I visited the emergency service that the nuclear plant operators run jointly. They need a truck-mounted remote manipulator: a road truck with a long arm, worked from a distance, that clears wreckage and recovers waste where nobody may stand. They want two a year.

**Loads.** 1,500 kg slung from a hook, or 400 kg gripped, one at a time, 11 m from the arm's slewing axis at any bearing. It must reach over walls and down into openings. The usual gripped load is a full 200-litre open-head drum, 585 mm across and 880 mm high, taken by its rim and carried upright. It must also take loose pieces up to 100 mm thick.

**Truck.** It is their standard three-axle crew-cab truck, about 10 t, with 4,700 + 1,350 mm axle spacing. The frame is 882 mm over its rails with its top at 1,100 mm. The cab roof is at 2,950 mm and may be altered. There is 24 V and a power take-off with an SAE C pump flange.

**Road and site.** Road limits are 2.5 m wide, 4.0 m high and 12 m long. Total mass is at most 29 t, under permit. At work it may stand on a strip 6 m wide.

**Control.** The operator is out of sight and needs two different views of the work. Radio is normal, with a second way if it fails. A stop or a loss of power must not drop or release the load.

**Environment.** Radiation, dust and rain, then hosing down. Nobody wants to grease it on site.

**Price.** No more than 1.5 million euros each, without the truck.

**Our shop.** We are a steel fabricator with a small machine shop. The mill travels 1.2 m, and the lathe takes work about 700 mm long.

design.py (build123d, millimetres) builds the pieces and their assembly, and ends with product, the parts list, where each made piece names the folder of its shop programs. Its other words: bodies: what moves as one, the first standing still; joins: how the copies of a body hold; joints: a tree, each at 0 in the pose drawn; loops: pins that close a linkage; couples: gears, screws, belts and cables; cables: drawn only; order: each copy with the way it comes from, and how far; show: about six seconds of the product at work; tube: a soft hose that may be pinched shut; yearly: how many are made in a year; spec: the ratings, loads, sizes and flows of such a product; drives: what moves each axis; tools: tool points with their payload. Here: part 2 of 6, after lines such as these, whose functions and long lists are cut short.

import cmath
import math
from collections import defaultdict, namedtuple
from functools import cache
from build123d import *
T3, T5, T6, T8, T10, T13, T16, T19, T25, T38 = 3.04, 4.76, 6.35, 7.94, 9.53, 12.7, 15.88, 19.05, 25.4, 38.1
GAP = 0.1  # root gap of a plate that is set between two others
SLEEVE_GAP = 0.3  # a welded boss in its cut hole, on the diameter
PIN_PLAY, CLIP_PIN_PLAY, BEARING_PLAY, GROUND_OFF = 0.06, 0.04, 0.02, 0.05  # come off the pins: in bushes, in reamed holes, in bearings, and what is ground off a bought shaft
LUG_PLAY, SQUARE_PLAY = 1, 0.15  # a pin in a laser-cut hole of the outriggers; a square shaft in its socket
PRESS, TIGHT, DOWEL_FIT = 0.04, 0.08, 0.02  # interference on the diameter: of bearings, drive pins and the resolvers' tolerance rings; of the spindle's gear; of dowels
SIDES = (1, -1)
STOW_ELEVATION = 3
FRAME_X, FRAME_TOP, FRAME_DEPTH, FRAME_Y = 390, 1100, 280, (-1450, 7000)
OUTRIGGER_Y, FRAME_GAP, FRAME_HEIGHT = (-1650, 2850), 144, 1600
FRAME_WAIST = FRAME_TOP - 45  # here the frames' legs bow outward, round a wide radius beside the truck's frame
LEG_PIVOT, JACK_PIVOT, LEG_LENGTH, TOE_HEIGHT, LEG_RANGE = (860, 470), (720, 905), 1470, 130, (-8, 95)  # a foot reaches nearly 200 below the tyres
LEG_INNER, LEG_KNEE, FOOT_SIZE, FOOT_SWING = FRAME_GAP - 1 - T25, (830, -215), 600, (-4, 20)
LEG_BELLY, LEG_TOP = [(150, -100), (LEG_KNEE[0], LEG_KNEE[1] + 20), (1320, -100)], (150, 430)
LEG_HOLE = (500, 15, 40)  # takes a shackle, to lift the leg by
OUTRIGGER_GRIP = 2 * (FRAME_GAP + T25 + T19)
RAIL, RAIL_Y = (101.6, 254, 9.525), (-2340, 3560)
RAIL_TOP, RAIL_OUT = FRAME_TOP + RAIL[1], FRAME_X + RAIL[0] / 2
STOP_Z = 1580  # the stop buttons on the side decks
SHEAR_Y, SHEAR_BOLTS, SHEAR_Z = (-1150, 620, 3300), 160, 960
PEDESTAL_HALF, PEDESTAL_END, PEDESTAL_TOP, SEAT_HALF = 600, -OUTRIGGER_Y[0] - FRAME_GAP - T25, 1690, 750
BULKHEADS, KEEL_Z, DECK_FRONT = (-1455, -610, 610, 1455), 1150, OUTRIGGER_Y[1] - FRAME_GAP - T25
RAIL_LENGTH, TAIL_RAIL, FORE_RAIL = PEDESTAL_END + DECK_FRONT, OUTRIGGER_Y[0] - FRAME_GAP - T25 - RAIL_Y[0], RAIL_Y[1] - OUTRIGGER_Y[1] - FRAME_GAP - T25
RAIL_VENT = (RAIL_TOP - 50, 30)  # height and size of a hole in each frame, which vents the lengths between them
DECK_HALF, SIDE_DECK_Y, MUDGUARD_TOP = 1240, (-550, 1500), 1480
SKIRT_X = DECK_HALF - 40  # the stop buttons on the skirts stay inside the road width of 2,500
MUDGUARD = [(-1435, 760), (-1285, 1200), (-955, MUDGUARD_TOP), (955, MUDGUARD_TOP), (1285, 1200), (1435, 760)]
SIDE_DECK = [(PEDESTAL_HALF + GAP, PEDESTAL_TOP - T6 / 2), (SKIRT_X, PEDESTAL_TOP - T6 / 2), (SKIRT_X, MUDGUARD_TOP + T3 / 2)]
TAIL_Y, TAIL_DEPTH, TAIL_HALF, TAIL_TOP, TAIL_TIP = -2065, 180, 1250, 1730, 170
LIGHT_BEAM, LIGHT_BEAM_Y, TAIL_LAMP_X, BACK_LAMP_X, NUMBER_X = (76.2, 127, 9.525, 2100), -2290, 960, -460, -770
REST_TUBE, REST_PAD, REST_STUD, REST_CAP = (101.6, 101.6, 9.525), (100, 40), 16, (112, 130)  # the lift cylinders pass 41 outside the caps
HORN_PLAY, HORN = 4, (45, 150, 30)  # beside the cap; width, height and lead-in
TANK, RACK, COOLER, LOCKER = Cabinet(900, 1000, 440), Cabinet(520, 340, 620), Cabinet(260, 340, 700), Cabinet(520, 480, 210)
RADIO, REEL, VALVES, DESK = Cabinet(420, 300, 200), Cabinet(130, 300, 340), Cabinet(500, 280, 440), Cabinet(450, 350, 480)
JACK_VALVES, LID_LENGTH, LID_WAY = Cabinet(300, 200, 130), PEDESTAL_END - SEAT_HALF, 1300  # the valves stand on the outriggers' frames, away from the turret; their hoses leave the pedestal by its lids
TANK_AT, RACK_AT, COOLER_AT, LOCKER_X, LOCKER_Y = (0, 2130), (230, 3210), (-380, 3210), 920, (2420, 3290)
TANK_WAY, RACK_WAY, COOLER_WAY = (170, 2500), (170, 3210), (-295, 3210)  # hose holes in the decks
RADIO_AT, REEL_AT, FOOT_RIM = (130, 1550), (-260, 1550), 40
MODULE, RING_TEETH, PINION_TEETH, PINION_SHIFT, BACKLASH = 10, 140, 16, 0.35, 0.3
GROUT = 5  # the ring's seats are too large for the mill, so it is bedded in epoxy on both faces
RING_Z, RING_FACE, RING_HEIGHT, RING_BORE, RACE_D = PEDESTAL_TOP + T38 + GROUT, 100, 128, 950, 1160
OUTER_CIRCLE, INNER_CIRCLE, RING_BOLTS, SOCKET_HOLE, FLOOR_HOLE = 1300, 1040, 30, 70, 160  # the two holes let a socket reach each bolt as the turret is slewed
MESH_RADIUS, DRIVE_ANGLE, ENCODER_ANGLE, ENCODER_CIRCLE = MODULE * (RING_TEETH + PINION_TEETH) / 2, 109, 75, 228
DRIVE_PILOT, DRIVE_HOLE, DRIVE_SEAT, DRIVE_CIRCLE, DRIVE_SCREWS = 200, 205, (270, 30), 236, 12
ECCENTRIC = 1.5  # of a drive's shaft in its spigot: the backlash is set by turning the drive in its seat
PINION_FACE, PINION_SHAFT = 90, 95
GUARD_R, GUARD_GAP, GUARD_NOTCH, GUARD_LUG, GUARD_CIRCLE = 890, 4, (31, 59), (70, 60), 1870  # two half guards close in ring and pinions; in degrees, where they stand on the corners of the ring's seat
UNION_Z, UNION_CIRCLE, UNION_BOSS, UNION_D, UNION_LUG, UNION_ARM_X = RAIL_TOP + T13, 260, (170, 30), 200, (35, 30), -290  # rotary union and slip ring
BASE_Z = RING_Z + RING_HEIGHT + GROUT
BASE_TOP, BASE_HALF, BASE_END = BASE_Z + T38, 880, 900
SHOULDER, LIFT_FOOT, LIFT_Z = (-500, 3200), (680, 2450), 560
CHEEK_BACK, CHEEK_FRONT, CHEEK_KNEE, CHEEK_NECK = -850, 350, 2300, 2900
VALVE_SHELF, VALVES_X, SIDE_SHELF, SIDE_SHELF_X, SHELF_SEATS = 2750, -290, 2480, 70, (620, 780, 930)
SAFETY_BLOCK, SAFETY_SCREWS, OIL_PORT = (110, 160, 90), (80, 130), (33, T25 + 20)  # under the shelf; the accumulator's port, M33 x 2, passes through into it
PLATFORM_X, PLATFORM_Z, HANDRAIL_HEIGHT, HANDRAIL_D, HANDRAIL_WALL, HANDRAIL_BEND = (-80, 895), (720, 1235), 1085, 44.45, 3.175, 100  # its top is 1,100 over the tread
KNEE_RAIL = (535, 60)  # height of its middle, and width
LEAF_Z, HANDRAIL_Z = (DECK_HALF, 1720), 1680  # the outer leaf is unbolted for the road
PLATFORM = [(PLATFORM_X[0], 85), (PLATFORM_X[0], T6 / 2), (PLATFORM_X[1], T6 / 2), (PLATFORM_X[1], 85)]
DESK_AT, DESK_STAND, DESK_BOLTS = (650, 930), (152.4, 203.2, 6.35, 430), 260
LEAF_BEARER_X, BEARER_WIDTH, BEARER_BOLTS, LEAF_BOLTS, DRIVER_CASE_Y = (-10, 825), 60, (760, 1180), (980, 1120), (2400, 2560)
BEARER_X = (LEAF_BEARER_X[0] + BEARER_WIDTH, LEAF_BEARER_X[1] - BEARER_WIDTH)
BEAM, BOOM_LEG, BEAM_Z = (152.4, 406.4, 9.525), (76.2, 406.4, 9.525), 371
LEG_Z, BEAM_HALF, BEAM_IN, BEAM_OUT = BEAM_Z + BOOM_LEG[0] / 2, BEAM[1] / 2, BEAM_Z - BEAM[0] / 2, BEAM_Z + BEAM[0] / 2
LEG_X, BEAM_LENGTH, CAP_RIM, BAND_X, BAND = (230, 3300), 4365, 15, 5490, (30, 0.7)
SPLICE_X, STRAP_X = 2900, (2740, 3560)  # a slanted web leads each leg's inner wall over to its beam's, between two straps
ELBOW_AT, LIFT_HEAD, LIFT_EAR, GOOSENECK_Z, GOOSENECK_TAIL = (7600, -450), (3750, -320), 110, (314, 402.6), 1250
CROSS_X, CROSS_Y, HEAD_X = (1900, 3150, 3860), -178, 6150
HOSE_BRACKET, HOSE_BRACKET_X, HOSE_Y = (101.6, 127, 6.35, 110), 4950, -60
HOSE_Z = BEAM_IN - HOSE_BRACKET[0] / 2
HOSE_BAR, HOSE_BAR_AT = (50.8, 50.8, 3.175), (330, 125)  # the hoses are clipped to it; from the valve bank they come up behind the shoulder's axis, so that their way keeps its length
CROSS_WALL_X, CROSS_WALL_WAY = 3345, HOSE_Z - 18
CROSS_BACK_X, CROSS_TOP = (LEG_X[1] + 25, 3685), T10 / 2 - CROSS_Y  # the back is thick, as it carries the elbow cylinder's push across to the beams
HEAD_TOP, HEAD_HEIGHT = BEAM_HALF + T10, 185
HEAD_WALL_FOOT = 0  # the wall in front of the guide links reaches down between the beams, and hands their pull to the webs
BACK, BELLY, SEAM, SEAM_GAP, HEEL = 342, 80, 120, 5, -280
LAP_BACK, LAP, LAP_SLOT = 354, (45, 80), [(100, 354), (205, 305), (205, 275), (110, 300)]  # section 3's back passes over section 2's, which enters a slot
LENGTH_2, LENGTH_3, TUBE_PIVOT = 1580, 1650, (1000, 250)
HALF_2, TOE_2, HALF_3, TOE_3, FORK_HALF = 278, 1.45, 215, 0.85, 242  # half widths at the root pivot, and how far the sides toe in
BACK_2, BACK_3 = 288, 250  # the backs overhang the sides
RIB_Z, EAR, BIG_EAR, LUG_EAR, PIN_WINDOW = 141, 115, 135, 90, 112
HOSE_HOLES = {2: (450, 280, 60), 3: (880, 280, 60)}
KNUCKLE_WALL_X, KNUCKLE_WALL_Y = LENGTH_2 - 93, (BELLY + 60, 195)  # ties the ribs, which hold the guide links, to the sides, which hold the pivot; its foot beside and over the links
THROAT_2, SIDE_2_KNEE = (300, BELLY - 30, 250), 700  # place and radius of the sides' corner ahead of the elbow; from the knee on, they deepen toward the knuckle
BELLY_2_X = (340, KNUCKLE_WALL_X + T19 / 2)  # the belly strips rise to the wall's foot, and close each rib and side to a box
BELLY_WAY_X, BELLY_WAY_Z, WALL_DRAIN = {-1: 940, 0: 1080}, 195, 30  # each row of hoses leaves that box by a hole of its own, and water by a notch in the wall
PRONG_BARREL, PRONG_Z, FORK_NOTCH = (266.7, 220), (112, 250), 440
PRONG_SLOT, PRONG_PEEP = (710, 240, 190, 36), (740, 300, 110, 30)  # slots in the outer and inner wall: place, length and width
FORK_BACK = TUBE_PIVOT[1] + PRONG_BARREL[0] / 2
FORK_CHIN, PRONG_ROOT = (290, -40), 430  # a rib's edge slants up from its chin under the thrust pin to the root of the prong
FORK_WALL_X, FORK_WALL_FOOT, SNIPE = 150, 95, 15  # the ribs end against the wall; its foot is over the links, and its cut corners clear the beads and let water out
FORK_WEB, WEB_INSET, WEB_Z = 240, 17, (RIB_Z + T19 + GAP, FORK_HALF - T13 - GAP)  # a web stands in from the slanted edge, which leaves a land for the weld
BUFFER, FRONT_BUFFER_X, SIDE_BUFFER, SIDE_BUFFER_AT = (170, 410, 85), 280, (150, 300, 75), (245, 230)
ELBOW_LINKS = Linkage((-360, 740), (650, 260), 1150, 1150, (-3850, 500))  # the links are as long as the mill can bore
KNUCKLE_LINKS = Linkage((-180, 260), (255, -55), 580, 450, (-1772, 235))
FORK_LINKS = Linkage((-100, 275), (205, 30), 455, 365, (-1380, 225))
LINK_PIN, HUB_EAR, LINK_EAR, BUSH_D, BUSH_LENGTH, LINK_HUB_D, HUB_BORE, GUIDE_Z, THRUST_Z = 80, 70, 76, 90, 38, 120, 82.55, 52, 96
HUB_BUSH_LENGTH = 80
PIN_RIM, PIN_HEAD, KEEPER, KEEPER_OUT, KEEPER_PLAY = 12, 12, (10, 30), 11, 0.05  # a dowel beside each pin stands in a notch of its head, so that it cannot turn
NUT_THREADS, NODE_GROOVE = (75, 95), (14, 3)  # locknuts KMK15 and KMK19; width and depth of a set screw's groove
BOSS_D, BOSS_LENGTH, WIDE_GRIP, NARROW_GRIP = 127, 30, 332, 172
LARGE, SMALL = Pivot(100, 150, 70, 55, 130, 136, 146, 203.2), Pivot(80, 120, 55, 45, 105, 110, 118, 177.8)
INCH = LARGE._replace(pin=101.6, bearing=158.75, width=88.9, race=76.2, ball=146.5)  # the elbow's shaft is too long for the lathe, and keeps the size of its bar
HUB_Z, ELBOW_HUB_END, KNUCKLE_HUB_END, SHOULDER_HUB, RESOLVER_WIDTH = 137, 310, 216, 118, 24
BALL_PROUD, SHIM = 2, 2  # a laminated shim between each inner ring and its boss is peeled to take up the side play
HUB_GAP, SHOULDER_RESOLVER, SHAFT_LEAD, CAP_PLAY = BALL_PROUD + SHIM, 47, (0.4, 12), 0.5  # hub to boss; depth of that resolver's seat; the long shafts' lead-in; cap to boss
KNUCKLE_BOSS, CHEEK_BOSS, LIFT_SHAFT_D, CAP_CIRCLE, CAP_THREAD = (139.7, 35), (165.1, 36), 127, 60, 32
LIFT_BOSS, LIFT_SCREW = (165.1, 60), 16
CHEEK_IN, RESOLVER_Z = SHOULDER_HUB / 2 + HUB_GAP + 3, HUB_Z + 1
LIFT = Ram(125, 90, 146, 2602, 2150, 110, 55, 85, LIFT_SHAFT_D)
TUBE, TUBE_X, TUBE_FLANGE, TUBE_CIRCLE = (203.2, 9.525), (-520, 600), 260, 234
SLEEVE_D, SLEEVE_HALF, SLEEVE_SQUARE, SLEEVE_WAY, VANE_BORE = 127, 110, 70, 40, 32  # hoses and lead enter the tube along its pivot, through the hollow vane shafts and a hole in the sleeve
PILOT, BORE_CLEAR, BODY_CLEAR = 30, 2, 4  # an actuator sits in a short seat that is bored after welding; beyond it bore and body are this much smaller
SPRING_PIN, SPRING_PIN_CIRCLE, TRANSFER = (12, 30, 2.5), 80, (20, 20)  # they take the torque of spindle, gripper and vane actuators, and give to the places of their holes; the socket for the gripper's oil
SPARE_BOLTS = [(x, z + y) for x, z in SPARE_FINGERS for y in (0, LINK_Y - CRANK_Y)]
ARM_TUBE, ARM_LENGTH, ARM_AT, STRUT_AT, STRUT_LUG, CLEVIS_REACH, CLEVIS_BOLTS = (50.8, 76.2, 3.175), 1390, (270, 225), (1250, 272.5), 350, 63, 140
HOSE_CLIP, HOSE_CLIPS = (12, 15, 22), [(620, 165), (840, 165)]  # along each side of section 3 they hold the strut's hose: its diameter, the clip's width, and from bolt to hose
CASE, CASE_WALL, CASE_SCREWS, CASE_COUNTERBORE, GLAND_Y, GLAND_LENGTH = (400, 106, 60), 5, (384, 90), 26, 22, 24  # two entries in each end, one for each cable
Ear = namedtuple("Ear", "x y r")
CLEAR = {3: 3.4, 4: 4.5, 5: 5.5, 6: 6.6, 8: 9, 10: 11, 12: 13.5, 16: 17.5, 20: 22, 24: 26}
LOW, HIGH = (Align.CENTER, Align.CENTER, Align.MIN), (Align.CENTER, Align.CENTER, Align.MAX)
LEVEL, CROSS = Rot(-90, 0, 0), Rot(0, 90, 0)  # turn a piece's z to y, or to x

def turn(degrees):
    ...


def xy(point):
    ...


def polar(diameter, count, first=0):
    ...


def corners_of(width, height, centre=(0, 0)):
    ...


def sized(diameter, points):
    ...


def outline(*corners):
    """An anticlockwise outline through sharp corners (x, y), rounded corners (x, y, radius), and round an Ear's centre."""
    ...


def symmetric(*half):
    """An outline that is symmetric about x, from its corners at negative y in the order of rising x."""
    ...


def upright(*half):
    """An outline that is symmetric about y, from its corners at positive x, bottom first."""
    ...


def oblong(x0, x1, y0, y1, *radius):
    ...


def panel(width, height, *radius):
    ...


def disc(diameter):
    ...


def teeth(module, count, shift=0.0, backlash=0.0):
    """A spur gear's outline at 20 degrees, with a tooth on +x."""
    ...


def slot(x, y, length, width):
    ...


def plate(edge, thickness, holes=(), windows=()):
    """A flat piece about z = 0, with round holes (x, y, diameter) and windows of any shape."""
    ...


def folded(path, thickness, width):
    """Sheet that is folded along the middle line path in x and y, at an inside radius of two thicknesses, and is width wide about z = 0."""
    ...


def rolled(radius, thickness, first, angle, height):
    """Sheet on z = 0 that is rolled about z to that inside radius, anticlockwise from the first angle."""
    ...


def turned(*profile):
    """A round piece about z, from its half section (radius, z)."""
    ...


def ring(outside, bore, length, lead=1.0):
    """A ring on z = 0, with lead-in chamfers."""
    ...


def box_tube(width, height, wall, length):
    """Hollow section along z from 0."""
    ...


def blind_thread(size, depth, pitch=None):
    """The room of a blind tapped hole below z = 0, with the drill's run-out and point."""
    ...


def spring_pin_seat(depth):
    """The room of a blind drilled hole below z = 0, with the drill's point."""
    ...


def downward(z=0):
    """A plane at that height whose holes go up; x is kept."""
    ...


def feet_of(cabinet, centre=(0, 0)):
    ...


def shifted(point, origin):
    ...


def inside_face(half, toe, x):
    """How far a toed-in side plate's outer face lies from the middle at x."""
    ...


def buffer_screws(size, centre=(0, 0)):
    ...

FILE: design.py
# ---------------------------------------------------------------- subframe


def make_subframe_rail():
    return box_tube(*RAIL, RAIL_LENGTH)


def make_rail_spacer():
    return box_tube(*RAIL, 2 * FRAME_GAP)


def make_tail_rail():
    return box_tube(*RAIL, TAIL_RAIL)


def make_fore_rail():
    return box_tube(*RAIL, FORE_RAIL)


def make_shear_plate():
    return plate(oblong(-140, 140, SHEAR_Z - 60, RAIL_TOP - 60, 20), T10, sized(CLEAR[20], [(side * SHEAR_BOLTS / 2, SHEAR_Z) for side in SIDES]))


def make_pedestal_floor():
    return plate(panel(2 * PEDESTAL_HALF, 2 * PEDESTAL_END), T13, [(0, 0, UNION_BOSS[0] + 10), *sized(12, polar(UNION_CIRCLE, 6)), *sized(FLOOR_HOLE, polar(INNER_CIRCLE, 2, 90))])


def make_pedestal_wall():
    return plate(oblong(-PEDESTAL_END, PEDESTAL_END, RAIL_TOP + T13, PEDESTAL_TOP), T19)


def make_bulkhead():
    half = PEDESTAL_HALF - T19 - GAP
    return plate(oblong(-half, half, RAIL_TOP + T13, PEDESTAL_TOP), T19, [(0, 1500, 200)])


def make_pedestal_lid():
    return plate(panel(2 * PEDESTAL_HALF, LID_LENGTH), T13, [(0, LID_WAY - SEAT_HALF - LID_LENGTH / 2, 120)])


def make_ring_seat():
    return plate(panel(2 * SEAT_HALF, 2 * SEAT_HALF, 100), T38, [(0, 0, INNER_CIRCLE + 70), *sized(24, polar(OUTER_CIRCLE, RING_BOLTS)), *sized(10, polar(GUARD_CIRCLE, 4, 45))])


def make_side_deck():
    with BuildPart() as part:
        add(folded(SIDE_DECK, T6, SIDE_DECK_Y[1] - SIDE_DECK_Y[0]))
        with Locations(Pos(SKIRT_X + T6 / 2, STOP_Z) * CROSS):  # stop button, M22 x 1.5
            Hole(11, 20)
    return part.part


def make_mudguard():
    return folded(MUDGUARD, T3, DECK_HALF - PEDESTAL_HALF - GAP)


def make_tank_deck():
    wing = LOCKER_Y[0] - 290
    edge = upright((PEDESTAL_HALF, PEDESTAL_END), (PEDESTAL_HALF, wing), (DECK_HALF, wing, 30), (DECK_HALF, DECK_FRONT, 30))
    feet = feet_of(TANK, TANK_AT) + [foot for side in SIDES for foot in feet_of(LOCKER, (side * LOCKER_X, LOCKER_Y[0]))]
    return plate(edge, T13, [(*TANK_WAY, 110), *sized(10, feet)])


def make_keel_plate():
    """Closes rails and tank deck to a box, which takes the boom's twist to the front outriggers."""
    half = FRAME_X - RAIL[0] / 2 - GAP
    return plate(oblong(-half, half, BULKHEADS[2], DECK_FRONT), T13, [(*TANK_WAY, 110)])


def make_keel_wall():
    """Shuts the rear end of that box, and hands the keel's shear up to the pedestal."""
    half = FRAME_X - RAIL[0] / 2 - GAP
    return plate(oblong(-half, half, KEEL_Z + T13 / 2, RAIL_TOP), T13)


def make_fore_deck():
    feet = feet_of(RACK, RACK_AT) + feet_of(COOLER, COOLER_AT) + [foot for side in SIDES for foot in feet_of(LOCKER, (side * LOCKER_X, LOCKER_Y[1]))]
    return plate(oblong(-DECK_HALF, DECK_HALF, OUTRIGGER_Y[1] + FRAME_GAP + T25, RAIL_Y[1], 30), T13, [(*RACK_WAY, 220), (*COOLER_WAY, 70), *sized(10, feet)])


def stowed(x, y):
    """Where a point of section 1 lies on the road: along the truck, and above the floor."""
    return complex(*SHOULDER) + complex(x, y) * turn(STOW_ELEVATION)


REST_FOOT, STRAP_FACE = FRAME_HEIGHT + T13, -BEAM_HALF - T10
REST_TOP = stowed(0, STRAP_FACE).imag + (OUTRIGGER_Y[1] - REST_PAD[0] / 2 - stowed(0, STRAP_FACE).real) * math.tan(math.radians(STOW_ELEVATION))
REST_POST = round(REST_TOP - REST_PAD[1] - T13 - REST_FOOT)
HORN_X = ((complex(OUTRIGGER_Y[1], REST_TOP) - stowed(0, 0)) / turn(STOW_ELEVATION)).real


def make_rest_post():
    return box_tube(*REST_TUBE, REST_POST)


def make_rest_cap():
    return plate(panel(*REST_CAP, 5), T13, [(0, 0, REST_STUD)])


def make_rest_horn():
    """Hangs under a beam and goes down inside the rest's cap: it leads the boom on to its pads, and keeps it from slewing on the road."""
    width, height, lead = HORN
    return plate(outline((0, 0), (width, 0), (width, height), (lead, height), (0, height - 3 * lead)), T38)


def make_rest_bar():
    """Braces the posts, under the folded wrist."""
    return box_tube(*REST_TUBE, 2 * (FRAME_X - GAP) - REST_TUBE[0])


def tail_outline():
    return upright((RAIL_OUT, RAIL_TOP), (TAIL_HALF, TAIL_TOP - TAIL_TIP), (TAIL_HALF, TAIL_TOP))


def make_tail_web():
    return plate(tail_outline(), T13, sized(10, feet_of(RADIO, RADIO_AT) + feet_of(REEL, REEL_AT)) + sized(8, SPARE_BOLTS))


def make_tail_top():
    return plate(panel(2 * TAIL_HALF, TAIL_DEPTH + 30), T6)


def make_tail_cap():
    return plate(panel(TAIL_DEPTH - T13 - 2 * GAP, TAIL_TIP), T6)


def light_studs():
    return [-TAIL_LAMP_X, TAIL_LAMP_X, BACK_LAMP_X, NUMBER_X - 70, NUMBER_X + 70]


def make_light_beam():
    with BuildPart() as part:
        add(box_tube(*LIGHT_BEAM))
        with Locations([Pos(LIGHT_BEAM[0] / 2, 0, LIGHT_BEAM[3] / 2 - x) * CROSS for x in light_studs()]):
            Hole(4, 12)
    return part.part


def make_number_plate():
    return plate(outline((-200, -320, 15), (200, -320, 15), (200, -75, 15), (95, -75), (95, 25, 15), (-95, 25, 15), (-95, -75), (-200, -75, 15)), T3, sized(CLEAR[8], [(-70, 0), (70, 0)]))


# ---------------------------------------------------------------- outriggers


def make_outrigger_frame():
    """A portal that stands over the truck's frame and runs through the rails."""
    inner, sill = FRAME_X - RAIL[0] / 2, LEG_PIVOT[1] - 110
    edge = upright((inner - 80, FRAME_TOP + 20, 100), (inner, FRAME_TOP), (RAIL_OUT + 10, FRAME_TOP, 30), (RAIL_OUT + 75, FRAME_WAIST, 125), (RAIL_OUT + 30, sill),
                   Ear(*LEG_PIVOT, 110), (LEG_PIVOT[0], FRAME_WAIST, 500), (620, FRAME_HEIGHT))
    vents = [(side * FRAME_X, *RAIL_VENT) for side in SIDES]
    return plate(edge, T25, vents + sized(LINK_PIN + LUG_PLAY, [(side * x, z) for x, z in (LEG_PIVOT, JACK_PIVOT) for side in SIDES]))


def make_frame_cover():
    return plate(panel(1200, 2 * FRAME_GAP + T25), T13, sized(10, feet_of(JACK_VALVES)))


def keeper_at(pin):
    """From a pin's axis to the dowel that keeps it from turning."""
    return pin / 2 + PIN_RIM - 2


def keeper_hole(pin, x=0, way=1):
    return x + way * keeper_at(pin), 0, KEEPER[0] - DOWEL_FIT


def make_frame_tie():
    holes = [hole for side in SIDES for hole in ((side * LEG_PIVOT[0], 0, LINK_PIN + LUG_PLAY), keeper_hole(LINK_PIN, side * LEG_PIVOT[0], side))]
    return plate(outline(Ear(-LEG_PIVOT[0], 0, 90), Ear(LEG_PIVOT[0], 0, 90)), T19, holes)


def make_pin_collar():
    return plate(disc(150), T19, [(0, 0, LINK_PIN + LUG_PLAY), keeper_hole(LINK_PIN)])


def make_leg_side():
    edge = outline(Ear(0, 0, 100), (*LEG_KNEE, 300), Ear(LEG_LENGTH, 0, 100), (600, 110, 300))
    return plate(edge, T25, [(0, 0, LINK_HUB_D + SLEEVE_GAP), (LEG_LENGTH, 0, LINK_PIN + LUG_PLAY), LEG_HOLE])


def make_leg_belly():
    return folded(LEG_BELLY, T10, 2 * (LEG_INNER - GAP))


def make_leg_top():
    return plate(panel(LEG_TOP[1] - LEG_TOP[0], 2 * (LEG_INNER - GAP)), T10)


def make_leg_hub():
    return bush_hub(2 * FRAME_GAP - 2)


def make_foot_plate():
    return plate(panel(FOOT_SIZE, FOOT_SIZE, 60), T25)


def make_foot_lug():
    return plate(outline((-190, T25 - TOE_HEIGHT), (190, T25 - TOE_HEIGHT), Ear(0, 0, 85)), T25, [(0, 0, LINK_PIN + LUG_PLAY)])


# ---------------------------------------------------------------- pins, bosses and hubs


def pivot_pin(size, play, grip, thread, threaded):
    """Its head bears on z = 0, and is notched at +x for the keeper; the locknut's thread, of 2 mm pitch, begins behind a relief."""
    r, head, end = (size - play) / 2, size / 2 + PIN_RIM, -grip - threaded
    with BuildPart() as part:
        add(turned((0, PIN_HEAD), (head - 1, PIN_HEAD), (head, PIN_HEAD - 1), (head, 0), (r, 0), (r, 6 - grip), (r - 1, 5 - grip), (thread / 2 - 1.5, 5 - grip), (thread / 2 - 1.5, 0.85 - grip),
                   (thread / 2, 0.85 - grip), (thread / 2, end + 1.5), (thread / 2 - 1.5, end), (0, end)))
        with Locations((notch_floor(size), 0)):
            Box(PIN_RIM, KEEPER[0] + KEEPER_PLAY, PIN_HEAD, align=(Align.MIN, Align.CENTER, Align.MIN), mode=Mode.SUBTRACT)
    return part.part


def notch_floor(size):
    return keeper_at(size) - KEEPER[0] / 2 - 1


def make_outrigger_pin():
    return pivot_pin(LINK_PIN, PIN_PLAY, OUTRIGGER_GRIP, NUT_THREADS[0], 18)


def make_link_pin():
    return pivot_pin(LINK_PIN, PIN_PLAY, WIDE_GRIP, NUT_THREADS[0], 18)


def make_foot_pin():
    return pivot_pin(LINK_PIN, PIN_PLAY, NARROW_GRIP, NUT_THREADS[0], 18)


def knuckle_grip():
    return 2 * (KNUCKLE_HUB_END + HUB_GAP + KNUCKLE_BOSS[1])


def make_knuckle_pin():
    return pivot_pin(SMALL.pin, BEARING_PLAY, knuckle_grip(), NUT_THREADS[0], 18)


def shoulder_grip():
    return SHOULDER_HUB + 2 * (HUB_GAP + CHEEK_BOSS[1])


def make_shoulder_pin():
    return pivot_pin(LARGE.pin, BEARING_PLAY, shoulder_grip(), NUT_THREADS[1], 22)


def make_node_pin():
    """Flush with the thrust links, whose set screws bear in its two grooves."""
    r, half, groove = (LINK_PIN - PIN_PLAY) / 2, THRUST_Z + T38, THRUST_Z + T38 / 2
    near, far, floor = groove - NODE_GROOVE[0] / 2, groove + NODE_GROOVE[0] / 2, r - NODE_GROOVE[1]
    end = [(r, near), (floor, near), (floor, far), (r, far), (r, half - 2), (r - 2, half), (0, half)]
    return turned(*[(a, -z) for a, z in end[::-1]], *end)


def shaft_profile(diameter, half):
    """Each end is ground to a taper, which leads it through bosses, bearings and resolver."""
    r, (drop, length) = diameter / 2, SHAFT_LEAD
    return [(r - drop, -half), (r, length - half), (r, half - length), (r - drop, half)]


def capped_shaft(diameter, half):
    """Sawn from hardened bar and ground, as it is too long for the lathe"""
    with BuildPart() as part:
        add(turned((0, -half), *shaft_profile(diameter, half), (0, half)))
        with Locations(Plane.XY.offset(half), downward(-half)), Locations(polar(CAP_CIRCLE, 3)):
            add(blind_thread(16, CAP_THREAD), mode=Mode.SUBTRACT)
    return part.part


ELBOW_PIN_HALF, LIFT_SHAFT_HALF = GOOSENECK_Z[1] + T25 + CAP_PLAY, LIFT_Z + LIFT.rod_eye + 1


def make_elbow_pin():
    return capped_shaft(INCH.pin - GROUND_OFF, ELBOW_PIN_HALF)


def make_lift_shaft():
    return capped_shaft(LIFT_SHAFT_D - GROUND_OFF, LIFT_SHAFT_HALF)


def make_shaft_cap():
    """At the elbow its small hole sits on the keeper."""
    return plate(disc(160), T13, [*sized(CLEAR[16], polar(CAP_CIRCLE, 3)), (keeper_at(INCH.pin), 0, KEEPER[0] + DOWEL_FIT)])


def pin_boss(outside, pin, length):
    with BuildPart() as part:
        add(ring(outside, pin, length))
        x, y, diameter = keeper_hole(pin)
        with Locations((x, y)):
            Hole(diameter / 2)
    return part.part


def make_pin_boss():
    return pin_boss(BOSS_D, LINK_PIN, BOSS_LENGTH)


def make_knuckle_boss():
    return pin_boss(KNUCKLE_BOSS[0], SMALL.pin, KNUCKLE_BOSS[1])


def make_cheek_boss():
    return pin_boss(CHEEK_BOSS[0], LARGE.pin, CHEEK_BOSS[1])


def make_gooseneck_boss():
    return pin_boss(CHEEK_BOSS[0], INCH.pin, CHEEK_BOSS[1])


def bush_hub(length):
    """Hollow bar on z = 0, with a seat for a bush in each end."""
    r, seat, bore = LINK_HUB_D / 2, BUSH_D / 2, HUB_BORE / 2
    end = [(bore, HUB_BUSH_LENGTH), (seat, HUB_BUSH_LENGTH), (seat, 1), (seat + 1, 0), (r - 1, 0), (r, 1)]
    return turned(*end, *[(a, length - z) for a, z in end[::-1]])


def make_link_hub():
    return bush_hub(WIDE_GRIP - 2 * BOSS_LENGTH - 2)


def bearing_seat(pivot):
    """Diameter and depth."""
    return round(pivot.bearing - PRESS, 2), (pivot.width + pivot.race) / 2 - BALL_PROUD


def bearing_hub(pivot, length, resolver=RESOLVER_WIDTH + RESOLVER_Z - HUB_Z):
    """On z = 0, with a seat for the bearing at the top and one for the resolver at the bottom; each ends on a shoulder."""
    (seat, deep), r, neck, low = bearing_seat(pivot), pivot.hub / 2, pivot.neck / 2, pivot.seat / 2
    return turned((neck, resolver), (low, resolver), (low, 1), (low + 1, 0), (r - 1, 0), (r, 1), (r, length - 1), (r - 1, length), (seat / 2 + 1, length), (seat / 2, length - 1), (seat / 2, length - deep), (neck, length - deep))


SHOULDER_GLAND = Pos(LARGE.hub / 2, 0, SHOULDER_RESOLVER - RESOLVER_WIDTH / 2 + 1) * CROSS


def make_shoulder_hub():
    with BuildPart() as part:
        add(bearing_hub(LARGE, SHOULDER_HUB, SHOULDER_RESOLVER))
        with Locations(SHOULDER_GLAND):  # gland of the resolver's cable, M20 x 1.5
            Hole(10, 35)
    return part.part


def make_elbow_hub():
    return bearing_hub(INCH, ELBOW_HUB_END - HUB_Z)


def make_knuckle_hub():
    return bearing_hub(SMALL, KNUCKLE_HUB_END - HUB_Z)


def link_plate(length, eye):
    edge = symmetric(Ear(0, 0, HUB_EAR), (50, -HUB_EAR, 60), (130, -50, 60), (length - 130, -50, 60), (length - 50, -LINK_EAR, 60), Ear(length, 0, LINK_EAR))
    return plate(edge, T38, [(0, 0, LINK_HUB_D + SLEEVE_GAP), (length, 0, eye)])


def make_elbow_guide_link():
    return link_plate(ELBOW_LINKS.guide, BUSH_D)


def make_knuckle_guide_link():
    return link_plate(KNUCKLE_LINKS.guide, BUSH_D)


def make_fork_guide_link():
    return link_plate(FORK_LINKS.guide, BUSH_D)


def thrust_link(links):
    with BuildPart() as part:
        add(link_plate(links.thrust, LINK_PIN))
        with Locations(Pos(links.thrust + LINK_EAR, 0) * CROSS):  # set screw
            Hole(6, 45)
    return part.part


def make_elbow_thrust_link():
    return thrust_link(ELBOW_LINKS)


def make_knuckle_thrust_link():
    return thrust_link(KNUCKLE_LINKS)


def make_fork_thrust_link():
    return thrust_link(FORK_LINKS)


# ---------------------------------------------------------------- turret


def ring_race(play):
    """The stepped track between the two rings, from the bottom up."""
    r = RACE_D / 2 + play
    return [(r, 35 - play), (r + 25, 35 - play), (r + 25, 75 + play), (r, 75 + play)]


def make_slewing_ring_gear():
    with BuildPart() as part:
        extrude(teeth(MODULE, RING_TEETH, -PINION_SHIFT, BACKLASH), amount=RING_FACE, dir=(0, 0, 1))
        add(turned((0, 0), (RACE_D / 2 + 0.05, 0), *ring_race(0.05), (RACE_D / 2 + 0.05, RING_FACE), (0, RING_FACE)), mode=Mode.SUBTRACT)
        with Locations(polar(OUTER_CIRCLE, RING_BOLTS)):
            Hole(CLEAR[24] / 2)
    return part.part


def make_slewing_ring_inner():
    with BuildPart() as part:
        add(turned((RING_BORE / 2, 10), (RACE_D / 2, 10), *ring_race(0), (RACE_D / 2, RING_HEIGHT), (RING_BORE / 2, RING_HEIGHT)))
        with Locations(polar(INNER_CIRCLE, RING_BOLTS)):
            Hole(CLEAR[24] / 2)
    return part.part


def guard_steps():
    """Half of a guard's lower edge, over side deck, ring seat and lid: the angle at which each step ends, and its height."""
    return (GUARD_NOTCH[0], PEDESTAL_TOP + GUARD_GAP), (GUARD_NOTCH[1], PEDESTAL_TOP + T38), (90 - math.degrees(GUARD_GAP / 2 / GUARD_R), PEDESTAL_TOP + T13 + GUARD_GAP)


def make_gear_guard():
    """About the slewing axis, with its middle at +x."""
    with BuildPart() as part:
        start = 0
        for end, foot in guard_steps():
            for first in (start, -end):
                with Locations((0, 0, foot)):
                    add(rolled(GUARD_R, T3, first, end - start, BASE_Z - GUARD_GAP - foot))
            start = end
    return part.part


def make_guard_lug():
    """About its bolt; it butts against the guard at -x."""
    inner = GUARD_R + T3 - GUARD_CIRCLE / 2
    return plate(outline((inner, -GUARD_LUG[1] / 2), (inner + GUARD_LUG[0], -GUARD_LUG[1] / 2, 10), (inner + GUARD_LUG[0], GUARD_LUG[1] / 2, 10), (inner, GUARD_LUG[1] / 2)), T8, [(0, 0, CLEAR[10])])


def grout(outside, bore, circle_):
    return plate(disc(outside), GROUT, [(0, 0, bore), *sized(CLEAR[24], polar(circle_, RING_BOLTS))])


def make_lower_grout():
    return grout(OUTER_CIRCLE + 60, RACE_D + 10, OUTER_CIRCLE)


def make_upper_grout():
    return grout(RACE_D, RING_BORE, INNER_CIRCLE)


def make_union_stator():
    """Its flange stands on z = 0, and its ports and lead are underneath."""
    boss, drop = UNION_BOSS
    with BuildPart() as part:
        add(turned((0, -drop), (boss / 2, -drop), (boss / 2, 0), (150, 0), (150, 20), (60, 20), (60, 270), (70, 270), (70, 300), (0, 300)))
        with Locations(polar(UNION_CIRCLE, 6)):
            Hole(CLEAR[12] / 2)
    return part.part


UNION_PORTS, UNION_TOP = BASE_TOP + 90, BASE_TOP + 260


def make_union_rotor():
    """With the slip ring on top, and a lug at -x for the arm that turns it."""
    r, shoulder, top = UNION_D / 2, UNION_PORTS + 40 - UNION_Z, UNION_TOP - UNION_Z
    with BuildPart() as part:
        add(turned((60.05, 25), (r, 25), (r, shoulder), (r - 25, shoulder), (r - 25, top), (0, top), (0, 300.05), (70.05, 300.05), (70.05, 269.95), (60.05, 269.95)))
        with Locations((-r, 0, BASE_TOP - UNION_Z)):
            Box(2 * UNION_LUG[0], UNION_LUG[1], 60)
    return part.part


def union_arm_bolts():
    return [(UNION_ARM_X, side * 25) for side in SIDES]


def make_union_arm():
    tip, half = -UNION_D / 2 - 8, UNION_LUG[1] / 2 + 0.25
    edge = symmetric((UNION_ARM_X - 25, -45, 10), (tip, -45, 10), (tip, -half), (-UNION_D / 2 - UNION_LUG[0] - 5, -half))
    return plate(edge, T10, sized(CLEAR[12], union_arm_bolts()))


PINION_TOP = RING_Z + RING_FACE - 5 - BASE_TOP  # from the top of the turret's base


def drive_screws():
    return polar(DRIVE_CIRCLE, DRIVE_SCREWS)


def make_drive_seat():
    with BuildPart() as part:
        add(ring(DRIVE_SEAT[0], DRIVE_PILOT, DRIVE_SEAT[1]))
        with Locations(drive_screws()):
            Hole(8)
    return part.part


def make_slew_drive():
    """Planetary gearbox, brake and motor, about its shaft; spigot and flange lie off it toward +y."""
    shaft, spigot, flange = PINION_SHAFT / 2 + 0.05, (DRIVE_PILOT - GROUND_OFF) / 2, DRIVE_SEAT[1]
    with BuildPart() as part:
        add(turned((0, -T38), (96, -T38), (96, 290), (80, 305), (80, 380), (55, 390), (55, 520), (0, 520)))
        with Locations((0, ECCENTRIC)):
            add(turned((0, 2), (spigot, 2), (spigot, flange), (DRIVE_SEAT[0] / 2, flange), (DRIVE_SEAT[0] / 2, flange + 22), (0, flange + 22)))
            with Locations(drive_screws()):
                Hole(CLEAR[16] / 2)
        add(turned((0, -T38), (shaft, -T38), (shaft, 29.95), (shaft + 10, 29.95), (shaft + 10, 60.05), (0, 60.05)), mode=Mode.SUBTRACT)
        with Locations((0, 0, 460)):
            Box(150, 70, 80)
    return part.part


def make_slew_drive_shaft():
    """The drive's output shaft, which is forged in one with its pinion."""
    r = PINION_SHAFT / 2
    with BuildPart() as part:
        add(turned((0, PINION_TOP), (r + 15, PINION_TOP), (r, PINION_TOP + 12), (r, 30), (r + 10, 30), (r + 10, 60), (0, 60)))
        with Locations((0, 0, PINION_TOP - PINION_FACE / 2)):
            add(plate(teeth(MODULE, PINION_TEETH, PINION_SHIFT, BACKLASH), PINION_FACE))
    return part.part


def make_slew_encoder():
    with BuildPart() as part:
        add(turned((10.05, 0), (125, 0), (125, 10), (45, 10), (45, 120), (0, 120), (0, 40.05), (15.05, 40.05), (15.05, 19.95), (10.05, 19.95)))
        with Locations(polar(ENCODER_CIRCLE, 4)):
            Hole(CLEAR[10] / 2)
    return part.part


def make_encoder_pinion():
    with BuildPart() as part:
        with Locations((0, 0, PINION_TOP - 30)):
            add(plate(teeth(MODULE, PINION_TEETH, PINION_SHIFT, BACKLASH), 20))
        add(turned((0, PINION_TOP - 25), (10, PINION_TOP - 25), (10, 20), (15, 20), (15, 40), (0, 40)))
    return part.part


def mesh_point(angle):
    return xy(MESH_RADIUS * turn(angle))


def drive_seat_at(side):
    return Rot(0, 0, side * DRIVE_ANGLE) * Pos(MESH_RADIUS, ECCENTRIC)


def make_turret_base():
    drives, encoder = [tuple(drive_seat_at(side).position)[:2] for side in SIDES], mesh_point(ENCODER_ANGLE)
    holes = [(0, 0, 500), (OUTER_CIRCLE / 2, 0, SOCKET_HOLE), *sized(24, polar(INNER_CIRCLE, RING_BOLTS)), *sized(DRIVE_HOLE, [*drives, encoder])]
    holes += sized(10, [shifted(p, encoder) for p in polar(ENCODER_CIRCLE, 4)]) + sized(12, [(x, -BEARER_BOLTS[0]) for x in BEARER_X] + union_arm_bolts())
    return plate(symmetric((-BASE_END, -540, 60), (-430, -BASE_END, 100), (BASE_END, -BASE_END, 40)), T38, holes)


def bearer(start, end, cross_holes, holes=()):
    """Along -y, with holes across it for the leaf's bolts."""
    with BuildPart() as part:
        add(plate(oblong(-BEARER_WIDTH / 2, BEARER_WIDTH / 2, -end, -start), T38, holes))
        with Locations([Pos(0, -z) * CROSS for z in LEAF_BOLTS]):
            Hole(cross_holes / 2)
    return part.part


def make_platform_bearer():
    return bearer(BASE_END, PLATFORM_Z[1], 16, [(0, -BEARER_BOLTS[1], 12)])


def make_leaf_bearer():
    return bearer(LEAF_BOLTS[0] - 40, LEAF_Z[1], CLEAR[16])


def shoulder_hole():
    return (*SHOULDER, CHEEK_BOSS[0] + SLEEVE_GAP)

def make_inner_cheek():
    return plate(outline((CHEEK_BACK, BASE_TOP), (CHEEK_FRONT, BASE_TOP), (CHEEK_FRONT, CHEEK_KNEE), Ear(*SHOULDER, 170), (CHEEK_BACK, CHEEK_NECK)), T25, [shoulder_hole()])


def make_outer_cheek():
    edge = outline((CHEEK_BACK, BASE_TOP), (BASE_HALF, BASE_TOP), Ear(*LIFT_FOOT, 100), (330, 2380, 120), Ear(*SHOULDER, 170), (CHEEK_BACK, CHEEK_NECK))
    return plate(edge, T25, [shoulder_hole(), (*LIFT_FOOT, BOSS_D + SLEEVE_GAP)])


def make_lift_foot_lug():
    return plate(outline((400, BASE_TOP), (BASE_HALF, BASE_TOP), Ear(*LIFT_FOOT, 100)), T25, [(*LIFT_FOOT, BOSS_D + SLEEVE_GAP)])


LIFT_WEB_Z = (LEG_Z + CHEEK_IN + T25, LIFT_Z + (NARROW_GRIP - BOSS_LENGTH - T25) / 2)


def make_lift_foot_web():
    """Ties the lug to the outer cheek, under the cylinder's eye."""
    return plate(panel(230, LIFT_WEB_Z[1] - LIFT_WEB_Z[0] - 2 * GAP), T19)


def make_turret_front():
    half = LEG_Z + CHEEK_IN - GAP
    return plate(oblong(-half, half, BASE_TOP, CHEEK_KNEE), T13)


def make_turret_back():
    half = LEG_Z + CHEEK_IN + T25 / 2
    return plate(oblong(-half, half, BASE_TOP, CHEEK_NECK), T13, [(0, 2150, 300), *sized(5, [p for y in DRIVER_CASE_Y for p in corners_of(*CASE_SCREWS, (0, y))])])


def make_valve_shelf():
    half = LEG_Z - CHEEK_IN - T25 - GAP
    return plate(oblong(-half, half, CHEEK_BACK, -100), T13, [(0, -640, 240), *sized(10, feet_of(VALVES, (0, VALVES_X)))])


def make_side_shelf():
    holes = [(SHELF_SEATS[0], 0, OIL_PORT[0] + 2), *sized(8, corners_of(*SAFETY_SCREWS, (SHELF_SEATS[0], 0))), *sized(20, [(z, 0) for z in SHELF_SEATS[1:]])]
    return plate(symmetric((LEG_Z + CHEEK_IN + T25, -130), (1000, -80, 30)), T25, holes)


def make_platform():
    with BuildPart() as part:
        add(folded(PLATFORM, T6, PLATFORM_Z[1] - PLATFORM_Z[0]))
        with Locations([Pos(x, 0, z - sum(PLATFORM_Z) / 2) * LEVEL for x in BEARER_X for z in BEARER_BOLTS]):
            Hole(CLEAR[12] / 2)
    return part.part


def make_platform_leaf():
    """The handrail's posts pass through it, and stand on its bearers."""
    with BuildPart() as part:
        add(folded(PLATFORM, T6, LEAF_Z[1] - LEAF_Z[0]))
        with Locations([Pos(x, 0, HANDRAIL_Z - sum(LEAF_Z) / 2) * LEVEL for x in LEAF_BEARER_X]):
            Hole((HANDRAIL_D + SLEEVE_GAP) / 2)
    return part.part


def handrail_span():
    return LEAF_BEARER_X[1] - LEAF_BEARER_X[0]


def make_handrail():
    with BuildPart() as part:
        with BuildLine() as path:
            FilletPolyline((0, 0), (0, HANDRAIL_HEIGHT), (handrail_span(), HANDRAIL_HEIGHT), (handrail_span(), 0), radius=HANDRAIL_BEND)
        with BuildSketch(Plane.XZ):
            Circle(HANDRAIL_D / 2)
            Circle(HANDRAIL_D / 2 - HANDRAIL_WALL, mode=Mode.SUBTRACT)
        sweep(path=path.line)
    return part.part


def make_knee_rail():
    """A flat bar between the handrail's posts."""
    return plate(panel(handrail_span() - HANDRAIL_D - 2 * GAP, KNEE_RAIL[1]), T10)


def make_desk_stand():
    return box_tube(*DESK_STAND)


def make_desk_plate():
    return plate(panel(310, 310, 20), T10, [(0, 0, 80), *sized(CLEAR[10], corners_of(DESK_BOLTS, DESK_BOLTS))])


# ---------------------------------------------------------------- section 1


def make_boom_leg():
    return box_tube(*BOOM_LEG, LEG_X[1] - LEG_X[0])


def make_boom_beam():
    return box_tube(*BEAM, BEAM_LENGTH)


def make_beam_cap():
    return plate(panel(BEAM[0], BEAM[1] + 2 * CAP_RIM, 8), T13, [(0, 0, 20)])


def band(tube, lines, width, thickness):
    """A strap that is drawn tight round a box section and the lines (x, y, radius) at one of its sides."""
    corner = 2 * tube[2]
    hull = [(a * (tube[0] / 2 - corner), b * (tube[1] / 2 - corner), corner) for a, b in corners_of(2, 2)] + lines
    hull.sort(key=lambda ear: math.atan2(ear[1], ear[0]))
    round_them = lambda out: outline(*[Ear(x, y, r + out) for x, y, r in hull])
    return plate(round_them(thickness), width, windows=[round_them(0)])


def make_hose_band():
    return band(BEAM, [(BEAM_Z - HOSE_Z + 29, HOSE_Y + 32 * row, 12) for row in SIDES], *BAND)


SPLICE = complex(LEG_X[1] - SPLICE_X, BEAM_IN + BEAM[2] - BEAM_Z)  # the slanted web's outer face, along and across the boom


def make_splice_web():
    return plate(oblong(0, abs(SPLICE), -BEAM_HALF, BEAM_HALF), T10)


def make_splice_strap():
    """It tapers off at both ends, so that the stress comes into it gradually."""
    (start, end), joint = STRAP_X, LEG_X[1]
    outer = [(start, -LEG_Z - 15, 8), (SPLICE_X, -BEAM_OUT), (joint, -BEAM_OUT), (end, -BEAM_Z - 25, 15)]
    inner = [(end, 25 - BEAM_Z, 15), (joint + 40, 10 - BEAM_IN, 60), (joint - 40, 10 - BEAM_IN, 60), (SPLICE_X - 20, 20 - BEAM_Z), (start, 15 - LEG_Z, 8)]
    return plate(outline(*outer, *inner), T10)


def make_root_plate():
    return plate(symmetric(Ear(0, 0, 150), (480, -170, 100), (850, -60, 30)), T19, [(0, 0, LARGE.hub + SLEEVE_GAP)])


def make_cross_belly():
    """Ties the beams, follows the slanted webs, and runs out along the legs in two horns."""
    tip, root, end = CROSS_X
    wide, narrow = BEAM_Z - GAP, BEAM_IN - GAP
    beside_web = lambda z: SPLICE_X + ((T10 + GAP) * abs(SPLICE) + (z - BEAM_Z) * SPLICE.real) / SPLICE.imag
    half = [(root, -250, 60), (tip, 20 - wide), (tip, -wide), (beside_web(wide), -wide), (beside_web(narrow), -narrow), (end, -narrow)]
    return plate(symmetric(*half), T10)


def make_cross_back():
    return plate(oblong(*CROSS_BACK_X, GAP - BEAM_IN, BEAM_IN - GAP), T25)


def make_cross_wall():
    return plate(oblong(GAP - BEAM_IN, BEAM_IN - GAP, CROSS_Y + T10 / 2, CROSS_TOP - T25), T13, sized(120, [(side * CROSS_WALL_WAY, HOSE_Y) for side in SIDES]))


def make_cross_rib():
    foot, floor, root = shifted(ELBOW_LINKS.foot, ELBOW_AT), CROSS_Y + T10 / 2, CROSS_WALL_X + T13 / 2
    return plate(outline((root, floor), (foot[0], floor), Ear(*foot, 100), (CROSS_BACK_X[1], CROSS_TOP - T25), (root, CROSS_TOP - T25)), T19, [(*foot, BOSS_D + SLEEVE_GAP)])


def make_lift_lug():
    x = LIFT_HEAD[0]
    return plate(outline(Ear(*LIFT_HEAD, LIFT_EAR), (x + 330, -60, 60), (x + 250, 150, 60), (x - 330, 150, 60), (x - 400, -60, 60)), T25, [(*LIFT_HEAD, LIFT_BOSS[0] + SLEEVE_GAP)])


def make_lift_boss():
    outside, length = LIFT_BOSS
    with BuildPart() as part:
        add(ring(outside, LIFT_SHAFT_D, length))
        with Locations(Pos(0, -outside / 2, LIFT_SCREW) * Rot(90, 0, 0)):  # set screw
            Hole(6, (outside - LIFT_SHAFT_D) / 2 + 5)
    return part.part


def make_gooseneck():
    """Its tail runs out along the beam, past the place where that is bent most, and its nose bears on the beam's cap."""
    x, end = ELBOW_AT[0], LEG_X[1] + BEAM_LENGTH
    edge = outline((x - GOOSENECK_TAIL, -BEAM_HALF), (x - GOOSENECK_TAIL, -BEAM_HALF - 8), (x - 680, -BEAM_HALF - 75, 600), Ear(*ELBOW_AT, 125), (end, -BEAM_HALF - CAP_RIM), (end, -BEAM_HALF))
    return plate(edge, T25, [(*ELBOW_AT, CHEEK_BOSS[0] + SLEEVE_GAP)])


def make_head_plate():
    """Slotted for the guide links; it ends against the head wall."""
    rear, front = head_bridges()
    half = [(HEAD_X, -BEAM_Z, 20), (front - T38 / 2, -BEAM_Z), (front - T38 / 2, -100), (rear + 40, -100, 40)]
    return plate(symmetric(*half), T10)


def head_bridges():
    return 6340, shifted(ELBOW_LINKS.guide_pin, ELBOW_AT)[0] + 125


def make_head_rib():
    pin, (rear, front) = shifted(ELBOW_LINKS.guide_pin, ELBOW_AT), head_bridges()
    edge = outline((rear + T25 / 2, HEAD_TOP), (front - T38 / 2, HEAD_TOP), (front - T38 / 2, HEAD_TOP + HEAD_HEIGHT), (pin[0] - 120, HEAD_TOP + HEAD_HEIGHT, 100), (rear + T25 / 2, HEAD_TOP + 100))
    return plate(edge, T25, [(*pin, BOSS_D + SLEEVE_GAP)])


def make_head_bridge():
    return plate(upright((BEAM_Z - 10, HEAD_TOP), (BEAM_Z - 10, HEAD_TOP + 60), (RIB_Z + 40, HEAD_TOP + HEAD_HEIGHT, 30)), T25)


def make_head_wall():
    tongue = BEAM_IN - GAP
    return plate(upright((tongue, HEAD_WALL_FOOT), (tongue, BEAM_HALF), (BEAM_Z, BEAM_HALF), (BEAM_Z, HEAD_TOP + 60), (RIB_Z + 40, HEAD_TOP + HEAD_HEIGHT, 30)), T38)


def make_hose_bracket():
    return box_tube(*HOSE_BRACKET)


def make_hose_bar():
    return box_tube(*HOSE_BAR, 2 * (BEAM_Z - T19 - GAP))


def make_edge_trim():
    """For a hose bracket that ends on z = 0."""
    width, height, wall, _ = HOSE_BRACKET
    with BuildPart() as part:
        extrude(panel(width - 1, height - 1, 2 * wall), amount=3)
        extrude(panel(width - 2 * wall, height - 2 * wall, wall), amount=-15)
        extrude(panel(width - 2 * wall - 4, height - 2 * wall - 4, wall), amount=15, both=True, mode=Mode.SUBTRACT)
    return part.part


# ---------------------------------------------------------------- sections 2 and 3, and the fork


def pins_of(section):
    """Where the link pins cross a section: thrust pin, cylinder foot and guide pin."""
    inner, outer, length = {2: (ELBOW_LINKS, KNUCKLE_LINKS, LENGTH_2), 3: (KNUCKLE_LINKS, FORK_LINKS, LENGTH_3)}[section]
    return inner.thrust_pin, shifted(outer.foot, (length, 0)), shifted(outer.guide_pin, (length, 0))


def tapered_strip(half, toe, x0, x1, inner=None, inset=5):
    """A plate that ends inside the toed-in side plates' outer faces: across the whole section, or from inner outward."""
    edge = [(x, inset - inside_face(half, toe, x)) for x in (x0, x1)]
    return outline(*edge, (x1, -inner), (x0, -inner)) if inner else symmetric(*edge)


def make_section_2_back():
    slots = [oblong(HEEL - 10, HEEL + 170, z - 14, z + 14, 10) for z in (-195, 195)]
    return plate(tapered_strip(BACK_2, TOE_2, HEEL, LENGTH_2 + LAP[0]), T8, windows=slots)


def make_section_2_side():
    tip = LENGTH_2 / math.cos(math.radians(TOE_2))
    edge = outline((HEEL, BELLY + 40), Ear(0, 0, BIG_EAR), THROAT_2, (SIDE_2_KNEE, BELLY - T13), Ear(tip, 0, EAR), (tip, BACK), (HEEL, BACK))
    return plate(edge, T13, [(0, 0, INCH.hub + SLEEVE_GAP), (tip, 0, KNUCKLE_BOSS[0] + SLEEVE_GAP), *sized(PIN_WINDOW, pins_of(2))])


def rib_2_edge(x):
    """A point on the rising edge of a rib, on which its belly strip lies."""
    return complex(x, BELLY + (KNUCKLE_WALL_Y[0] - BELLY) * (x - THROAT_2[0]) / (BELLY_2_X[1] - THROAT_2[0]))


def make_section_2_rib():
    edge = outline((HEEL, BELLY + 40), Ear(0, 0, BIG_EAR), (THROAT_2[0], BELLY), xy(rib_2_edge(KNUCKLE_WALL_X)), (KNUCKLE_WALL_X, BACK), (HEEL, BACK))
    return plate(edge, T19, [(0, 0, INCH.hub + SLEEVE_GAP), *sized(BOSS_D + SLEEVE_GAP, pins_of(2)), HOSE_HOLES[2]])


def make_section_2_belly():
    return plate(tapered_strip(HALF_2, TOE_2, *BELLY_2_X, RIB_Z + T19 / 2, T13 + GAP), T19, [(x, -BELLY_WAY_Z, HOSE_HOLES[2][2]) for x in BELLY_WAY_X.values()])


def make_section_2_wall():
    half, (foot, arch) = inside_face(HALF_2, TOE_2, KNUCKLE_WALL_X + T19) - T13 - GAP, KNUCKLE_WALL_Y
    return plate(upright((RIB_Z - 35, arch, 30), (RIB_Z - 10, foot), (half, foot), (half, BACK)), T19, [(side * BELLY_WAY_Z, foot, WALL_DRAIN) for side in SIDES])


def make_section_3_back():
    return plate(tapered_strip(BACK_3, TOE_3, LAP[1], LENGTH_3 + SEAM), T8)


def clevis_bolts():
    return [(x + way * CLEVIS_BOLTS / 2, y) for x, y in (ARM_AT, STRUT_AT) for way in SIDES]


def section_3_root():
    """It is hollowed above the pivot, to clear section 2's wall."""
    return (5, 158, 60), Ear(0, 0, EAR), Ear(*KNUCKLE_LINKS.thrust_pin, LUG_EAR), (520, BELLY)


def make_section_3_side():
    tip = LENGTH_3 / math.cos(math.radians(TOE_3))
    edge = outline(*section_3_root(), (tip - 160, BELLY), Ear(tip, 0, EAR), (tip + SEAM, LAP_BACK), *LAP_SLOT)
    return plate(edge, T13, [*sized(SMALL.hub + SLEEVE_GAP, [(0, 0), (tip, 0)]), *sized(PIN_WINDOW, pins_of(3)), *sized(12, clevis_bolts()), *sized(8, HOSE_CLIPS), HOSE_HOLES[3]])


def make_section_3_rib():
    edge = outline(*section_3_root(), (LENGTH_3 - EAR, BELLY), Ear(LENGTH_3, 0, EAR), (LENGTH_3 - 40, LAP_BACK), *LAP_SLOT)
    return plate(edge, T19, [*sized(SMALL.hub + SLEEVE_GAP, [(0, 0), (LENGTH_3, 0)]), *sized(BOSS_D + SLEEVE_GAP, pins_of(3)), HOSE_HOLES[3]])


def make_section_3_belly():
    return plate(tapered_strip(HALF_3, TOE_3, 540, LENGTH_3 - 180, RIB_Z + 5), T8)


def prong_end():
    """Where a prong's plates end against its barrel."""
    x, y = TUBE_PIVOT[0] - 50, 2 * TUBE_PIVOT[1] - FORK_BACK
    return [(PRONG_ROOT, y), (x, y), (x, FORK_BACK), (SEAM + SEAM_GAP, FORK_BACK)]


def make_fork_back():
    notch, end = PRONG_Z[0] + 13, TUBE_PIVOT[0] - 40
    edge = symmetric((SEAM + SEAM_GAP, 5 - FORK_HALF), (end, 5 - FORK_HALF), (end, -notch), (FORK_NOTCH, -notch, 80))
    return plate(edge, T8, sized(8, buffer_screws(BUFFER, (FRONT_BUFFER_X, 0))))


def make_fork_side():
    edge = outline(Ear(0, 0, EAR), (FORK_CHIN[0], -45, 60), *prong_end())
    holes = [(0, 0, KNUCKLE_BOSS[0] + SLEEVE_GAP), (*TUBE_PIVOT, PRONG_BARREL[0] + SLEEVE_GAP), (*FORK_LINKS.thrust_pin, PIN_WINDOW)]
    return plate(edge, T13, holes + sized(8, buffer_screws(SIDE_BUFFER, SIDE_BUFFER_AT)), [slot(*PRONG_SLOT)])


def make_fork_rib():
    root = SEAM + SEAM_GAP
    edge = outline((FORK_WALL_X, FORK_BACK), (FORK_WALL_X, FORK_WALL_FOOT), (root, 50), (root, FORK_CHIN[1], 40), (*FORK_CHIN, 60), *prong_end()[:-1])
    return plate(edge, T19, [(*TUBE_PIVOT, PRONG_BARREL[0] + SLEEVE_GAP), (*FORK_LINKS.thrust_pin, BOSS_D + SLEEVE_GAP)], [slot(*PRONG_PEEP)])


def make_fork_belly():
    return plate(tapered_strip(FORK_HALF, 0, 450, TUBE_PIVOT[0] - 40, RIB_Z + 5), T8)


def make_fork_wall():
    """Runs across the root, and ties the ribs, which hold the thrust pin, to the sides, which hold the pivot."""
    half = WEB_Z[1]
    return plate(upright((half, FORK_WALL_FOOT), (half, FORK_BACK - SNIPE), (half - SNIPE, FORK_BACK)), T13)


def make_fork_web():
    """Closes a rib and its side to a box, from the thrust pin to the belly."""
    return plate(panel(FORK_WEB, WEB_Z[1] - WEB_Z[0]), T13)


PRONG_CIRCLE = sum(PRONG_BARREL) / 2
PRONG_PINS, PRONG_PIN_DEPTH = polar(PRONG_CIRCLE, 4, 15), 17


def pilot_seat(bore, length):
    """The top of a barrel's bore, from the mouth down."""
    a = bore / 2
    return [(a + 1, length), (a, length - 1), (a, length - PILOT), (a - BORE_CLEAR / 2, length - PILOT)]


def pilot(bore):
    """The top of an actuator's body, up to its flange at z = 0."""
    return [((bore - BODY_CLEAR) / 2, 4 - PILOT), (bore / 2 - 0.05, 6 - PILOT), (bore / 2 - 0.05, 0)]


def make_prong_barrel():
    length, r, a = PRONG_Z[1] - PRONG_Z[0], PRONG_BARREL[0] / 2, (PRONG_BARREL[1] - BORE_CLEAR) / 2
    with BuildPart() as part:
        add(turned((a, 2), (a + 2, 0), (r - 1, 0), (r, 1), (r, length - 1), (r - 1, length), *pilot_seat(PRONG_BARREL[1], length)))
        with Locations((0, 0, length)), Locations(polar(PRONG_CIRCLE, 12)):
            add(blind_thread(12, 24), mode=Mode.SUBTRACT)
        with Locations((0, 0, length)), Locations(PRONG_PINS):
            add(spring_pin_seat(PRONG_PIN_DEPTH), mode=Mode.SUBTRACT)
    return part.part


def make_vane_actuator():
    """Its flange bears on z = 0, and carries the holding valves and the resolver."""
    r, end = (PRONG_BARREL[1] - BODY_CLEAR) / 2, PRONG_Z[0] - PRONG_Z[1]
    with BuildPart() as part:
        add(turned((50.05, end), (r - 1, end), (r, end + 1), *pilot(PRONG_BARREL[1]), (PRONG_BARREL[0] / 2, 0), (PRONG_BARREL[0] / 2, 15), (VANE_BORE / 2, 15), (VANE_BORE / 2, -19.95), (90.05, -19.95), (90.05, end + 14.95), (50.05, end + 14.95)))
        with Locations(polar(PRONG_CIRCLE, 12)):
            Hole(CLEAR[12] / 2)
        with Locations(PRONG_PINS):
            Hole(SPRING_PIN[0] / 2)
    return part.part


def make_vane_valves():
    with BuildPart() as part:
        with Locations((-35, 0)):
            Box(90, 120, 45, align=LOW)
        with Locations((5, 0)):
            Box(30, 50, 30, align=LOW)
        with Locations((45, 0)):
            Box(60, 70, 35, align=LOW)
    return part.part


def make_vane_shaft():
    end, collar = PRONG_Z[0] - PRONG_Z[1], SLEEVE_HALF - PRONG_Z[1]
    with BuildPart() as part:
        add(turned((0, collar), (50, collar), (50, end + 15), (90, end + 15), (90, -20), (0, -20)))
        with BuildSketch(Plane.XY.offset(collar)):
            RectangleRounded(SLEEVE_SQUARE - SQUARE_PLAY, SLEEVE_SQUARE - SQUARE_PLAY, 5)
        extrude(amount=-75)
        Hole(VANE_BORE / 2)
    return part.part


# ---------------------------------------------------------------- wrist


def make_wrist_tube():
    """Along z from the pivot, which crosses it along x."""
    with BuildPart() as part:
        with BuildSketch(Plane.XY.offset(TUBE_X[0])):
            Circle(TUBE[0] / 2)
            Circle(TUBE[0] / 2 - TUBE[1], mode=Mode.SUBTRACT)
        extrude(amount=TUBE_X[1] - TUBE_X[0])
        with Locations(CROSS):
            Hole((SLEEVE_D + SLEEVE_GAP) / 2)
    return part.part


def make_tube_cap():
    return plate(disc(TUBE[0] - 8), T6)


def make_grommet(hole, wall):
    """About the middle of the wall that it lines."""
    r, rim = hole / 2, hole / 15
    lip = [(r, wall / 2), (r + rim, wall / 2), (r + rim - 1, wall / 2 + 3), (r - 5, wall / 2 + 3)]
    return turned(*[(x, -z) for x, z in lip[::-1]], *lip)


def make_tube_flange():
    return plate(disc(TUBE_FLANGE), T19, [(0, 0, TUBE[0] - 2 * TUBE[1] - 4), *sized(CLEAR[12], polar(TUBE_CIRCLE, 12, 15))])
